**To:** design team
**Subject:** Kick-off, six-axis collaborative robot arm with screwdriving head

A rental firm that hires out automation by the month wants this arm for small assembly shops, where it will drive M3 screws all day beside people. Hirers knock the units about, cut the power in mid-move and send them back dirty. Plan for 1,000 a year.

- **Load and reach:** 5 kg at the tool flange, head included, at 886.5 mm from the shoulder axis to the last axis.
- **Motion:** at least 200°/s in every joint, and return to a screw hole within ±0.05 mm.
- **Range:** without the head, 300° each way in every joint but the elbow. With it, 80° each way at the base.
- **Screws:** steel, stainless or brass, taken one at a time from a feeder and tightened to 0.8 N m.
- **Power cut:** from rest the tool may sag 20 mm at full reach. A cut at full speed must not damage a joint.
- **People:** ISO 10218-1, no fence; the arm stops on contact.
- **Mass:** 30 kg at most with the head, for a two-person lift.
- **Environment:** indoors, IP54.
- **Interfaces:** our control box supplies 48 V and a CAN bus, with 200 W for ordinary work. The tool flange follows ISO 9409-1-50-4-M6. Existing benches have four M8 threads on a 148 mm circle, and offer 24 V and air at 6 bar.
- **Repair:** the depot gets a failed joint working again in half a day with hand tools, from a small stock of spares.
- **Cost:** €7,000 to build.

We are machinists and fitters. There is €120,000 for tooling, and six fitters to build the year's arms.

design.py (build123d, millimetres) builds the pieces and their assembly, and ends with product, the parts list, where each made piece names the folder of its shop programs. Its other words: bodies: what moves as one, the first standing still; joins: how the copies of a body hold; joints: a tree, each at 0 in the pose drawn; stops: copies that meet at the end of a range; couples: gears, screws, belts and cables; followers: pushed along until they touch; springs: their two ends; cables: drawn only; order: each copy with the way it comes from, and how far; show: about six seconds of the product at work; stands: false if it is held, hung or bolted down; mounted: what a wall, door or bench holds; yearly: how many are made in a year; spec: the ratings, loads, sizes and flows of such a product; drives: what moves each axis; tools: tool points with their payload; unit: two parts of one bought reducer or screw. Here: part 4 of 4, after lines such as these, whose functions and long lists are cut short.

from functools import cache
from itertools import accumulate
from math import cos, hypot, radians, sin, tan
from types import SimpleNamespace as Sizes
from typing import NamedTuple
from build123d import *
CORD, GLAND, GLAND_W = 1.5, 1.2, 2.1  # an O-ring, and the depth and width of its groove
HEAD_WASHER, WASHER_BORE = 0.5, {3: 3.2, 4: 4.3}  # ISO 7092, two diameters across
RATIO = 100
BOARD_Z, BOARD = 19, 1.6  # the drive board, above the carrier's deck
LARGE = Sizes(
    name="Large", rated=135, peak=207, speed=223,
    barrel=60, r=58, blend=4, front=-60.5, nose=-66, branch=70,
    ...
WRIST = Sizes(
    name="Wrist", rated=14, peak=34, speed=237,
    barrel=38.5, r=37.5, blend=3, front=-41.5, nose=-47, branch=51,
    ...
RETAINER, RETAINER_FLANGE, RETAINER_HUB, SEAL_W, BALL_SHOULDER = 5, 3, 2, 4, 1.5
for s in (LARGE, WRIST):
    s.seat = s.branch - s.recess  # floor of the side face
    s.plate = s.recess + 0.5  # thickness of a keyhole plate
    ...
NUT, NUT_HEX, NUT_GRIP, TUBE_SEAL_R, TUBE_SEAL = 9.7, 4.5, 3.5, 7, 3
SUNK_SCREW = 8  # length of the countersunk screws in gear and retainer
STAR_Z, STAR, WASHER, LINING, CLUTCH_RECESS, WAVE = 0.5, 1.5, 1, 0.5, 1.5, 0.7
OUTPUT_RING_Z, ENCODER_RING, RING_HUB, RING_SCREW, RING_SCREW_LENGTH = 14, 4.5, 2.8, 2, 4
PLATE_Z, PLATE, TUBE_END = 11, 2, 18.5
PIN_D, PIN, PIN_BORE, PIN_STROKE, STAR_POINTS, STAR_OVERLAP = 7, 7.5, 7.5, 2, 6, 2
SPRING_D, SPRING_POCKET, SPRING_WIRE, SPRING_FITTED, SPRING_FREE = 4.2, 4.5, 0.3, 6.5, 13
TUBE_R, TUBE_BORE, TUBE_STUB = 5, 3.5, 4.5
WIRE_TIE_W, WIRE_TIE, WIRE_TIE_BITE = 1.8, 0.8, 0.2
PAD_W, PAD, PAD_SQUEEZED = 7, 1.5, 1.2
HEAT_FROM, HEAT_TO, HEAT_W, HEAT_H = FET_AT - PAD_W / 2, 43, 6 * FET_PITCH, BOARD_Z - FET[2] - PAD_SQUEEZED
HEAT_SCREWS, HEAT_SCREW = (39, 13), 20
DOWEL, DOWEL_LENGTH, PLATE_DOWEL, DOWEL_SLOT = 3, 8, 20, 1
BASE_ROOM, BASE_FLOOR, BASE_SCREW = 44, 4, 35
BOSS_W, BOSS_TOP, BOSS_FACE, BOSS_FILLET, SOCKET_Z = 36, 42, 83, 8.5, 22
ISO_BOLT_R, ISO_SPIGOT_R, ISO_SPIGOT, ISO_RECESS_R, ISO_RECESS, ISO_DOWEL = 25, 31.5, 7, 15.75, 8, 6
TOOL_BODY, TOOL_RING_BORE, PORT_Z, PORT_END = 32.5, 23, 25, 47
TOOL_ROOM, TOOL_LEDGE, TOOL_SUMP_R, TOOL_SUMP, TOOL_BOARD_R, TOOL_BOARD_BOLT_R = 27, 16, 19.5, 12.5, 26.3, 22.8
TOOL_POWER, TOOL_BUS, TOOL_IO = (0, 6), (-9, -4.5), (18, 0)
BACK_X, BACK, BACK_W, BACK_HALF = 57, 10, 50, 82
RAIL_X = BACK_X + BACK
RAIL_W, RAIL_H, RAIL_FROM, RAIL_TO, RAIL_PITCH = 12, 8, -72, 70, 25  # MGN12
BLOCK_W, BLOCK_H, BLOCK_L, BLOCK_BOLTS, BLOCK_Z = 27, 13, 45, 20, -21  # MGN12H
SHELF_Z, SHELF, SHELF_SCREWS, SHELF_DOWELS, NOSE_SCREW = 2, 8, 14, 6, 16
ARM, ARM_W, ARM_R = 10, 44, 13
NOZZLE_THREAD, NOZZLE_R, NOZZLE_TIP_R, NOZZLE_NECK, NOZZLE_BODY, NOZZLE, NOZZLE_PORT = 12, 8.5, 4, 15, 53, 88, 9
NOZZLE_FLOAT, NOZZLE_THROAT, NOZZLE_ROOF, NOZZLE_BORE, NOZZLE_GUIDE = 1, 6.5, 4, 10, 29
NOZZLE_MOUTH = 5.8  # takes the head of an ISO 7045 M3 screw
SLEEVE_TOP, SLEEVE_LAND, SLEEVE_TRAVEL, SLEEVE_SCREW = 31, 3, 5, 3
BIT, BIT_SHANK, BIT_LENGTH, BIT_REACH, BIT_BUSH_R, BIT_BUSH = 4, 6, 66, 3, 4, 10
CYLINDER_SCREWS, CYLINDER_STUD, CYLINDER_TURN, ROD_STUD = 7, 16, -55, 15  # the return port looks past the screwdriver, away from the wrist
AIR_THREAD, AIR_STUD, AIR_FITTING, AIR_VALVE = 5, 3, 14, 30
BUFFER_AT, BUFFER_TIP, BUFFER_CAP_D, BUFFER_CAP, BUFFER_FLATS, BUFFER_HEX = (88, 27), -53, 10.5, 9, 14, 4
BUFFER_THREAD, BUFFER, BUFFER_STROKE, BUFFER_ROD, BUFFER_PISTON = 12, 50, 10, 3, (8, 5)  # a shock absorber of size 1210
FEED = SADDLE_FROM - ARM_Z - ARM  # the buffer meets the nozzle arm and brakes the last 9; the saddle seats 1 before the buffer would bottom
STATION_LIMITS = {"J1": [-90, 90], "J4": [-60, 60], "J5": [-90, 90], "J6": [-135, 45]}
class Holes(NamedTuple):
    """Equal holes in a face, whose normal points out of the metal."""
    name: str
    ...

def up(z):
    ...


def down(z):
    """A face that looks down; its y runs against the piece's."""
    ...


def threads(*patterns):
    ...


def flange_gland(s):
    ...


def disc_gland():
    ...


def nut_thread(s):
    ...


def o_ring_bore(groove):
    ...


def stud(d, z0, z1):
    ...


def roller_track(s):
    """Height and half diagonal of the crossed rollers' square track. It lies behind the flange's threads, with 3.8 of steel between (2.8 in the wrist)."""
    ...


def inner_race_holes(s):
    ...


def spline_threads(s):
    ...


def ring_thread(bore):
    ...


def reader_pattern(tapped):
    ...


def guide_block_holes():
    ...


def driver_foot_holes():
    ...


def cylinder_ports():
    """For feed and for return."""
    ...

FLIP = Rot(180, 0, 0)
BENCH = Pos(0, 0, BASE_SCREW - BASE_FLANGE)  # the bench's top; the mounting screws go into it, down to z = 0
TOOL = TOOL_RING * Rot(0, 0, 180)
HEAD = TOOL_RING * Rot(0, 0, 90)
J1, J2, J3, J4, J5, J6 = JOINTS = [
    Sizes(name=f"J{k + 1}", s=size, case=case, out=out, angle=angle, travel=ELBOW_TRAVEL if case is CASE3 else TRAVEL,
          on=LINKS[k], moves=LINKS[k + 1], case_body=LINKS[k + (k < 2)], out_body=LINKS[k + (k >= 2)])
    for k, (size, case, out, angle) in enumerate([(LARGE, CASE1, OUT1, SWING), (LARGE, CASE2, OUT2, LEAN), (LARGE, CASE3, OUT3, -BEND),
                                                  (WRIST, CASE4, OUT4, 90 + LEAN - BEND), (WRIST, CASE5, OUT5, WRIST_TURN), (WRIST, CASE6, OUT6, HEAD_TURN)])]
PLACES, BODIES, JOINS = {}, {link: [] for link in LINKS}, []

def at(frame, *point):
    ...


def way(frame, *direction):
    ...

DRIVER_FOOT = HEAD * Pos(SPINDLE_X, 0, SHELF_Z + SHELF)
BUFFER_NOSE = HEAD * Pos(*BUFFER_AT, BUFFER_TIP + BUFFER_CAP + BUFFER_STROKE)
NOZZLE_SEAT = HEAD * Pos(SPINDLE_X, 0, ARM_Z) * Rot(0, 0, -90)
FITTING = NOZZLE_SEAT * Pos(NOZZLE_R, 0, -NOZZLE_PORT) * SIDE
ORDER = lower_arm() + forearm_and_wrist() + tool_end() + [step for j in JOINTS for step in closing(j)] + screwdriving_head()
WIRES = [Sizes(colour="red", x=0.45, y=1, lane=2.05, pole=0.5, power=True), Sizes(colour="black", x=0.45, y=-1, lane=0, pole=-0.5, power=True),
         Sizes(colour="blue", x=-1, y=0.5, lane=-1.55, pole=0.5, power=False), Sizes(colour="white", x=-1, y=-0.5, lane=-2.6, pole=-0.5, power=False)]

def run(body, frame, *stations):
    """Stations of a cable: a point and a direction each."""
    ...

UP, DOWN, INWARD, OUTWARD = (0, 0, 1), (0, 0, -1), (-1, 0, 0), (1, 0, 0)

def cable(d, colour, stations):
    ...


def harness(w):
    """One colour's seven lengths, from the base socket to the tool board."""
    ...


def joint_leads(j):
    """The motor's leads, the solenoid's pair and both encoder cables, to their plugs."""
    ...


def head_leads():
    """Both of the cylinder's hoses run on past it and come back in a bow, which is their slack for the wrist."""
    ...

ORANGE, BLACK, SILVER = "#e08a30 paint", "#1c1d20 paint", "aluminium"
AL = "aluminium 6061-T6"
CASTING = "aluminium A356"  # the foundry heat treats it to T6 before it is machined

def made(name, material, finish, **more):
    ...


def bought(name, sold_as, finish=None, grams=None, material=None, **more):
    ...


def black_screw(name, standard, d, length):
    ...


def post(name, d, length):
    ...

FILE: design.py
def joint_pieces(s, motor, plug, grams):
    n, g = s.name, Sizes(**grams)
    gear = f"strain wave reducer, high torque cup type unit, size {s.gear}, {RATIO}:1, with a sealed crossed roller output bearing for a tilting moment of {s.tilt} N m"
    pieces = (made(f"{n} housing", CASTING, ORANGE) | made(f"{n} cap", "PC-ABS", "#26282c plastic") | made(f"{n} cap gasket", "foam", "black rubber")
              | made(f"{n} seal band", "rubber NBR", "black rubber") | made(f"{n} sliding ring", "acetal (POM)", "black plastic") | made(f"{n} output flange", "aluminium 7075-T6", BLACK)
              | made(f"{n} output tube", "stainless steel 304", "stainless steel") | made(f"{n} carrier", AL, SILVER) | made(f"{n} clutch washer", "spring steel", "steel")
              | made(f"{n} rotor shaft", "steel C45", "blackened steel", threads=stud(nut_thread(s).d, s.cam_z - NUT_GRIP, s.cam_z + 1.5)) | made(f"{n} cam nut", AL, SILVER, threads=threads(nut_thread(s)))
              | made(f"{n} brake star", "spring steel", "blackened steel") | made(f"{n} encoder plate", "aluminium 5052-H32", SILVER) | made(f"{n} drive board", "FR4", "green plastic")
              | made(f"{n} bearing retainer", AL, SILVER) | made(f"{n} seal sleeve", "steel C45", "steel")
              | bought(f"{n} stator", motor, "copper", g.stator, "steel") | bought(f"{n} rotor", motor, "nickel", g.rotor, "steel")
              | bought(f"{n} motor plug", f"cable plug {plug}", "white plastic", g.plug, "PA6") | bought(f"{n} motor header", f"right-angle header {plug}", "white plastic", g.plug)
              | bought(f"{n} circular spline", gear, "steel", g.spline, "steel") | bought(f"{n} flexspline", gear, "steel", g.cup, "steel") | bought(f"{n} wave generator", gear, "steel", g.cam, "steel")
              | bought(f"{n} output bearing outer", gear, "steel", g.outer, "steel", threads=threads(spline_threads(s)))
              | bought(f"{n} output bearing inner", gear, "steel", g.inner, "steel", threads=threads(*inner_race_holes(s)))
              | bought(f"{n} ball bearing outer", f"BEARING {s.ball}") | bought(f"{n} ball bearing inner", f"BEARING {s.ball}")
              | bought(f"{n} lip seal", f"shaft lip seal {2 * s.track_r:g} x {2 * s.seal_r:g} x {SEAL_W}", "black rubber", 2, "rubber NBR")
              | bought(f"{n} circlip", f"circlip DIN 471 {2 * s.stub:g} x {s.clip}", "blackened steel", 1, "spring steel", flexible=True)
              | bought(f"{n} bearing wave spring", f"wave washer for a bore of {2 * s.ball_r:g}, {s.preload} N at {WAVE}", "steel", 1, "spring steel", flexible=True)
              | bought(f"{n} brake disc spring", f"disc spring {s.clutch_sheet} thick for a shaft of {2 * s.stub:g}, {s.clutch_free} high when free, {s.clutch_force} N at {s.clutch}", "steel", g.clutch, "spring steel", flexible=True)
              | bought(f"{n} clutch lining", f"dry friction lining for torque limiters, {2 * s.stub + 1:g} x {2 * s.clutch_r} x {LINING}, friction 0.3 to 0.45", "brown plastic", g.lining, "phenolic laminate")
              | bought(f"{n} coupling washer", f"hardened captive washer to ISO 7092, 300 HV, {WASHER_BORE[s.bolt]} x {2 * s.bolt} x {HEAD_WASHER}", "blackened steel", g.washer, "steel")
              | bought(f"{n} flange O-ring", f"ORING {o_ring_bore(flange_gland(s)):g}x{CORD}", material="rubber NBR")
              | bought(f"{n} motor encoder ring", f"incremental magnetic code ring {2 * s.stub:g} x {2 * s.ring_r}, on a set-screw hub", "dark grey plastic", g.ring, "steel", threads=threads(ring_thread(s.stub)))
              | bought(f"{n} output encoder ring", f"absolute magnetic code ring {2 * TUBE_STUB:g} x {2 * s.ring_r}, on a set-screw hub", "dark grey plastic", g.ring, "steel", threads=threads(ring_thread(TUBE_STUB)))
              | black_screw(f"{n} coupling screw", "ISO4017", s.bolt, s.bolt_length) | black_screw(f"{n} locating screw", "ISO4762", s.locator, s.locator_length)
              | black_screw(f"{n} spline screw", "ISO10642", s.spline_bolt, SUNK_SCREW))
    for job in ("carrier", "cup", "bearing", "flange"):
        pieces |= black_screw(f"{n} {job} screw", "ISO4762", getattr(s, f"{job}_bolt"), getattr(s, f"{job}_bolt_length"))
    return pieces


SOLENOID = "tubular push solenoid 13 x 11.5, 64 ohms, stroke 2, 48 V pull-in pulse, 0.8 W holding"
STEADY = "flanged ball bearing F6700, 10 x 15 x 3"
CONNECTOR = "round connector M20, 48 V 25 A and CAN bus, socket with its cable plug"
SCREWDRIVER = "electric screwdriver spindle, servo motor 24 V 60 W, 1 N m, 1000 rpm, with bit"
GUIDE = f"linear guide MGN12H, rail {RAIL_TO - RAIL_FROM}"
ABSORBER = f"hydraulic shock absorber AC1210 with cap, M{BUFFER_THREAD} x 1, stroke {BUFFER_STROKE}, 5 J, spring return"
AIR_CYLINDER = "pneumatic cylinder, double acting, bore 16, stroke 30"
PIECES = (
    made("Base", AL, BLACK) | made("Upper arm cone", AL, BLACK) | made("Upper arm tube", AL, ORANGE) | made("Elbow", CASTING, ORANGE)
    | made("Forearm adapter", AL, BLACK) | made("Forearm tube", AL, ORANGE) | made("Tool ring", AL, BLACK) | made("Tool body", AL, BLACK) | made("Tool board", "FR4", "green plastic")
    | joint_pieces(LARGE, "frameless brushless motor 86 x 27, 48 V 700 W, 1.9 N m rated, 5.5 N m peak, with a 10k thermistor in its winding", "Molex Mini-Fit Jr, 8 poles, 13 A contacts",
                   dict(stator=390, rotor=205, plug=4, clutch=3.5, lining=0.4, washer=0.14, spline=380, cup=70, cam=155, outer=510, inner=555, ring=13))
    | joint_pieces(WRIST, "frameless brushless motor 52 x 19, 48 V 120 W, 0.3 N m rated, 0.9 N m peak", "Molex Micro-Fit 3.0, 3 poles",
                   dict(stator=130, rotor=39, plug=1, clutch=0.8, lining=0.2, washer=0.08, spline=117, cup=18, cam=27, outer=163, inner=136, ring=7))
    | made("Tube flange", AL, SILVER) | made("Wire bush", "rubber NBR", "black rubber") | made("Forearm seal band", "rubber NBR", "black rubber")
    | bought("Wire tie", f"cable tie {WIRE_TIE_W} x 71", "white plastic", 0.1, "PA6", flexible=True) | bought("Retainer screw", f"ISO10642 M2.5x{SUNK_SCREW}")
    | made("Heat block", AL, SILVER) | bought("Heat block screw", f"ISO4762 M3x{HEAT_SCREW}")
    | bought("Gap pad", f"soft insulating thermal gap pad {HEAT_W} x {PAD_W} x {PAD}, 5 W/mK, self-adhesive", "grey rubber", 1.2, "silicone")
    | bought("Bridge transistor", "MOSFET BSC070N10NS5SC, 100 V, cooled through its top, 1.2 W", "black plastic", 0.1)
    | made("Brake pin", "steel C45", "steel") | made("Brake spring", "stainless steel 304", "stainless steel")
    | bought("Tube flange O-ring", f"ORING {o_ring_bore(disc_gland()):g}x{CORD}", material="rubber NBR") | bought("Tube seal", "shaft lip seal 10 x 14 x 3", "black rubber", 0.5, "rubber NBR")
    | bought("Tube bearing outer", STEADY, "steel", 1, "steel") | bought("Tube bearing inner", STEADY, "steel", 0.6, "steel")
    | bought("Encoder plug", "cable plug JST SH, 6 poles", "white plastic", 0.1, "PA6") | bought("Brake plug", "cable plug Molex PicoBlade, 2 poles", "white plastic", 0.1, "PA6")
    | bought("Plate dowel", f"ISO2338 {DOWEL}x{PLATE_DOWEL}") | bought("Link dowel", f"ISO2338 {DOWEL}x{DOWEL_LENGTH}")
    | black_screw("Ring screw", "ISO4026", RING_SCREW, RING_SCREW_LENGTH) | black_screw("Mounting screw", "ISO4762", 8, BASE_SCREW)
    | bought("Brake solenoid", SOLENOID, "zinc steel", 10, "steel") | bought("Solenoid plunger", SOLENOID, "steel", 1.3, "steel")
    | bought("Motor encoder reader", "incremental encoder read head 5 V, 131072 counts", "black plastic", 2, threads=threads(reader_pattern(True)))
    | bought("Output encoder reader", "absolute encoder read head 5 V, 19 bit", "black plastic", 2)
    | post("Large cap post", 3, LARGE.post) | post("Wrist cap post", 3, WRIST.post) | post("Plate spacer", 2.5, PLATE_Z) | post("Board spacer", 2.5, BOARD_Z - PLATE_Z - PLATE)
    | bought("Flange dowel", f"ISO2338 {DOWEL}x{DOWEL_LENGTH}") | bought("Tube flange screw", "ISO10642 M2.5x8") | bought("Reader screw", "ISO4762 M2x8")
    | bought("Solenoid screw", "ISO4762 M2x3") | bought("Board screw", "ISO4762 M2.5x6") | black_screw("Cap screw", "ISO4762", 3, 8) | black_screw("Cone screw", "ISO4762", 4, 25)
    | bought("Base socket", CONNECTOR, "nickel", 45, "brass", threads=stud(20, 0, -12)) | bought("Base plug", CONNECTOR, "nickel", 80, "brass")
    | bought("Tool ring screw", "ISO10642 M2.5x10") | black_screw("Tool coupling screw", "ISO4017", 3, 10)
    | bought("Tool port", "panel connector M8, 8 pins, 24 V 1.5 A", "nickel", 6, "brass", threads=stud(8, 0, -10) + stud(8, 1.5, 7))
    | bought("Port cap", "knurled dust cap for an M8 connector", "nickel", 3, "brass", threads=threads(Holes("thread", down(1.5), [(0, 0)], 8, 6, "tap")))
    | made("Head plate", AL, SILVER) | made("Back plate", AL, SILVER) | made("Saddle", AL, SILVER) | made("Driver shelf", AL, SILVER) | made("Nozzle arm", AL, SILVER)
    | made("Cylinder plate", AL, SILVER) | made("Suction nozzle", "stainless steel 303", "stainless steel", threads=stud(NOZZLE_THREAD, ARM - 1, NOZZLE_NECK))
    | made("Nozzle sleeve", "stainless steel 303", "stainless steel") | made("Sleeve spring", "stainless steel 304", "stainless steel") | black_screw("Sleeve screw", "ISO4026", SLEEVE_SCREW, 4)
    | bought("Bit bush", "sintered bronze bush 6 x 8 x 10", "bronze", 1.5, "sintered bronze") | bought("Shelf dowel", f"ISO2338 {DOWEL}x{DOWEL_LENGTH}") | black_screw("Nose screw", "ISO4026", 4, NOSE_SCREW)
    | bought("Guide rail", GUIDE, "steel", 94, "steel") | bought("Guide block", GUIDE, "steel", 54, "steel", threads=threads(guide_block_holes()))
    | bought("Screwdriver body", SCREWDRIVER, "#d29a22 paint", 780, "aluminium") | bought("Screwdriver lid", SCREWDRIVER, "black paint", 45, "aluminium")
    | bought("Screwdriver foot", SCREWDRIVER, "black paint", 45, "aluminium", threads=threads(driver_foot_holes())) | bought("Screwdriver nose", SCREWDRIVER, "steel", 90, "steel")
    | bought("Screwdriver plug", SCREWDRIVER, "nickel", 30, "brass") | bought("Screwdriver spindle", SCREWDRIVER, "steel", 210, "steel")
    | bought("Air cylinder", AIR_CYLINDER, "stainless steel", 45, "stainless steel", threads=stud(10, 0, -CYLINDER_STUD) + threads(*cylinder_ports()))
    | bought("Cylinder nut", "mounting nut M10 x 1, 14 x 4", "nickel", 3, "brass", threads=threads(Holes("thread", up(4), [(0, 0)], 10, 4, "tap")))
    | bought("Piston rod", AIR_CYLINDER, "chrome", 38, "steel", threads=stud(5, SHELF_Z + SHELF - BACK_HALF, SHELF_Z + SHELF - BACK_HALF - ROD_STUD))
    | bought("Rod nut", "ISO4032 M5") | bought("Buffer body", ABSORBER, "nickel", 29, "steel", threads=stud(BUFFER_THREAD, BUFFER_HEX, BUFFER))
    | bought("Buffer plunger", ABSORBER, "chrome", 3, "steel") | bought("Buffer cap", ABSORBER, "black plastic", 1, "acetal (POM)")
    | bought("Buffer nut", f"shock absorber lock nut M{BUFFER_THREAD} x 1, {BUFFER_FLATS} x {BUFFER_HEX}", "nickel", 2, "steel", threads=threads(Holes("thread", up(BUFFER_HEX), [(0, 0)], BUFFER_THREAD, BUFFER_HEX, "tap")))
    | bought("Nozzle nut", "knurled ring nut M12 x 1", "stainless steel", 8, "stainless steel", threads=threads(Holes("thread", up(5), [(0, 0)], NOZZLE_THREAD, 5, "tap")))
    | bought("Hose fitting", "push-in fitting M5 with thread sealant, for a 4 mm hose", "nickel", 4, "brass", threads=stud(AIR_THREAD, 0, -AIR_STUD)) | bought("Head dowel", f"ISO2338 {ISO_DOWEL}x12")
    | {f"Head screw M{size}": {"bought": f"ISO4762 M{size}", "finish": "blackened steel"} for size in ("3x10", "4x8", "4x10", "4x14", "5x16", "6x12")}
    | bought("Vacuum ejector", "in-line vacuum ejector for 4 mm hoses", "black plastic", 9)
    | bought("Feed regulator", "in-line pressure regulator with one-way flow control, set to 2 bar, for 4 mm hoses", "nickel", 16, "brass")
    | bought("Return throttle", "in-line one-way flow control, meter-out, for 4 mm hoses", "nickel", 14, "brass")
    | bought("Upper arm tie", "cable tie 4.8 x 370", "black plastic", 2, "PA6", flexible=True) | bought("Forearm tie", "cable tie 4.8 x 300", "black plastic", 2, "PA6", flexible=True))


def hinge(name, on, moves, frame, **more):
    return {"name": name, "type": "hinge", "on": on, "moves": moves, "at": at(frame, 0, 0, 0), "axis": way(frame, 0, 0, 1), **more}


product = {
    "name": "Six-axis collaborative robot arm, 5 kg, with screwdriving head",
    "yearly": 1000,
    "pieces": PIECES,
    "bodies": BODIES,
    "joins": JOINS,
    # The ranges are the bare arm's, which has no hard stops. This head stands higher than the wrist and cannot go round it; the drives' soft limits keep it clear.
    "joints": [
        *[hinge(j.name, j.on, j.moves, j.case * Pos(0, 0, roller_track(j.s)[0]), range=[-j.travel - j.angle, j.travel - j.angle]) for j in JOINTS],
        *[hinge(f"{j.name} rotor", j.case_body, f"{j.name} rotor", j.case) for j in JOINTS],
        *[hinge(f"{j.name} brake", j.case_body, f"{j.name} brake", j.brake, type="slide", range=[0, PIN_STROKE]) for j in JOINTS],
        hinge("feed", "tool end", "slide", HEAD * Pos(RAIL_X + RAIL_H, 0, BLOCK_Z) * FLIP, type="slide", range=[0, FEED]),
        hinge("bit", "slide", "spindle", DRIVER_FOOT),
        hinge("buffer", "slide", "buffer", BUFFER_NOSE * Pos(0, 0, BUFFER_HEX), type="slide", range=[0, BUFFER_STROKE]),
        hinge("sleeve", "tool end", "sleeve", NOZZLE_SEAT * Pos(0, 0, -(SLEEVE_TOP + NOZZLE_BODY) / 2), type="slide", range=[0, SLEEVE_TRAVEL])],
    "couples": [{"follows": f"{j.name} rotor", "drive": j.name, "ratio": RATIO if j.case_body == j.moves else -RATIO, "between": j.gear, "unit": True} for j in JOINTS],
    "followers": [{"joint": "buffer", "between": ["Buffer cap-1", "Nozzle arm-1"], "toward": -1}],
    "stops": [
        *[{"joint": f"{j.name} brake", "at": stroke, "between": pair} for j in JOINTS for stroke, pair in ((0, j.brake_stop), (PIN_STROKE, j.solenoid))],
        {"joint": "feed", "at": 0, "between": ["Piston rod-1", "Air cylinder-1"]}, {"joint": "feed", "at": FEED, "between": ["Saddle-1", "Nozzle arm-1"]},
        *[{"joint": "buffer", "at": stroke, "between": ["Buffer plunger-1", "Buffer body-1"]} for stroke in (0, BUFFER_STROKE)],
        *[{"joint": "sleeve", "at": stroke, "between": ["Nozzle sleeve-1", "Sleeve screw-1"]} for stroke in (0, SLEEVE_TRAVEL)]],
    "springs": [
        *[{"copy": j.spring, "from": [j.case_body, at(j.brake, 0, 0, -PIN_BORE)], "to": [f"{j.name} brake", at(j.brake, 0, 0, SPRING_FITTED - PIN_BORE)]} for j in JOINTS],
        {"copy": "Sleeve spring-1", "from": ["tool end", at(NOZZLE_SEAT, 0, 0, -NOZZLE_ROOF)], "to": ["sleeve", at(NOZZLE_SEAT, 0, 0, -SLEEVE_TOP)]}],
    # Rated is the lesser of the motor through its gear (137 and 18 N m) and the gear's limit for average torque (140 and 14).
    # The gears reach their full life at 2000 rpm with 87 and 10 N m.
    # A solenoid pulls in on 48 V for 50 ms: 36 W and 975 ampere-turns give 2.9 N across the full gap cold and 1.9 N hot, against the spring's 0.7.
    # The feed works at 2 bar, which is 40 N and 9 N m at J4, and its exhaust is throttled to 100 mm/s.
    "drives": [
        *[{"joint": j.name, "by": j.motor, "rated": j.s.rated, "peak": j.s.peak, "speed": j.s.speed, "brake": True, "soft_limits": STATION_LIMITS.get(j.name)} for j in JOINTS],
        *[{"joint": f"{j.name} brake", "by": j.solenoid, "rated": 1.9, "peak": 2.9, "speed": 100} for j in JOINTS],
        {"joint": "feed", "by": ["Air cylinder-1", "Piston rod-1"], "rated": 34, "peak": 40, "speed": 100},
        {"joint": "bit", "by": ["Screwdriver body-1", "Screwdriver spindle-1"], "rated": 0.5, "peak": 1, "speed": 6000}],
    "tools": [{"on": "Tool body-1", "at": at(TOOL, 0, 0, 0), "payload_kg": 5}],  # the flange's rating; in use the head is a part of it
    # Rails: 48 V safety low voltage, 4 A in ordinary work, through the base socket and by red and black from board to board. The control box limits the drives' sum to 16 A
    #   and fuses it; the wire is 1.5 mm2 as far as J4. Each wrist board fuses what it takes and passes on at 10 A, for 0.75 mm2 wire, 17.5 A terminals and the tool board's
    #   10 A plug; the wrist asks 7.9 A at rated power. The tool board has a 1 A fuse.
    #   Each drive board makes 12 V 0.3 A (gates) and 5 V 0.2 A (encoders) by step-down converters, and 3.3 V 0.1 A (controller, bus) from the 5 V; the tool board gives 0, 12 or 24 V at 0.8 A.
    # Braking energy: the box's chopper and resistor hold the rail under 54 V, on the arm's side of its contactor and fuse. Above 58 V each bridge shorts its own windings.
    #   All parts on the rail bear 100 V, which is over the suppressors' 87 V clamp.
    # Motors: each has the three-phase bridge of its board and black leads with a latching plug. At 0.12 N m/A, J1 to J3 take 16 A rated and are limited to 24 A, on two 1.3 mm2 leads
    #   and two pins a phase; J4 to J6 take 2.7 A and are limited to 5.2.
    # Temperature: a thermistor beside each bridge, and one on a white pair in each large winding, go to analogue inputs. The drive stops at 100 C on the board or 120 C in the winding.
    # Brakes: each solenoid has the board's 48 V switch, full on to pull in and pulsed at 15% to hold, and a red and black pair; without power the spring lifts the pin into the star.
    # Encoders: each read head has a grey six-core ribbon, the motor's to a counter input and the output's to a serial one. Each drive stores its turn count when the power goes.
    # Bus: CAN, blue and white, from the base socket through all seven boards, ended by 120 ohms on the last. The tool port has an eight-core lead from the tool board.
    # Stop: the button is on the control box's pendant. The drives slow the arm, then the box opens the 48 V, which cuts the joints and sets all brakes.
    #   The box's safety output opens the station's 24 V at once, which cuts the screwdriver and lets the feed valve spring back, so that the slide lifts.
    # Head: the screwdriver's 24 V 2.5 A cable and three 6 bar hoses come from the station and run outside the arm. A spring-return 5/2 valve feeds through the regulator,
    #   or lifts through the throttle. The ejector has its own hose and valve, and sucks until the screw's thread has started.
    "cables": [
        *[length for w in WIRES for length in harness(w)],
        *[lead for j in JOINTS for lead in joint_leads(j)],
        cable(2, "grey", run("tool end", TOOL, ((WRIST.r - 10, 0, PORT_Z), INWARD), ((TOOL_IO[0] + 7.4, 0, PORT_Z), INWARD), ((*TOOL_IO, TOOL_LEDGE + BOARD), DOWN))),
        cable(10, "black", run("base", BENCH, ((BOSS_FACE + 57, 0, SOCKET_Z), OUTWARD), ((218, 52, 38), (0, 1, 0.35)), ((140, 104, 64), INWARD), ((30, 190, 5), (-0.3, 1, 0)))),
        *head_leads()],
    "order": ORDER,
    "show": [
        {"move": {"J2": 3, "J3": 14, "J4": 17}, "seconds": 0.8},
        {"move": {"J1": -70, "J2": -28, "J3": 34, "J4": 6, "J6": -40}, "seconds": 1.5},
        {"move": {"J1": -70, "J2": -40, "J3": 20, "J4": -20, "J6": -40}, "seconds": 0.7},
        {"move": {"feed": FEED, "bit": -1440}, "seconds": 1},
        {"move": {"feed": 0, "J1": -30, "J2": -20, "J3": 60, "J4": 10, "J5": 45, "J6": 20}, "seconds": 1.3},
        {"move": {"J1": 0, "J2": 0, "J3": 0, "J4": 0, "J5": 0, "J6": 0}, "seconds": 1.3}],
    "stands": False,
    "mounted": ["Base-1", *[copy for copy in BODIES["base"] if copy.startswith("Mounting screw")]],
    "spec": {"grams": 24000 + 2200, "volts": 48, "watts": 200, "ip": 54,
             "mates": [["Tool body-1", "PCD 50"], ["Base-1", "PCD 148"]],
             "flows": [{"of": "air", "in": at(NOZZLE_SEAT, (BIT + NOZZLE_MOUTH) / 4, 0, 1 - NOZZLE), "out": at(FITTING, 0, 0, AIR_FITTING - 1), "open": {"feed": feed}} for feed in (0, FEED)]},
}
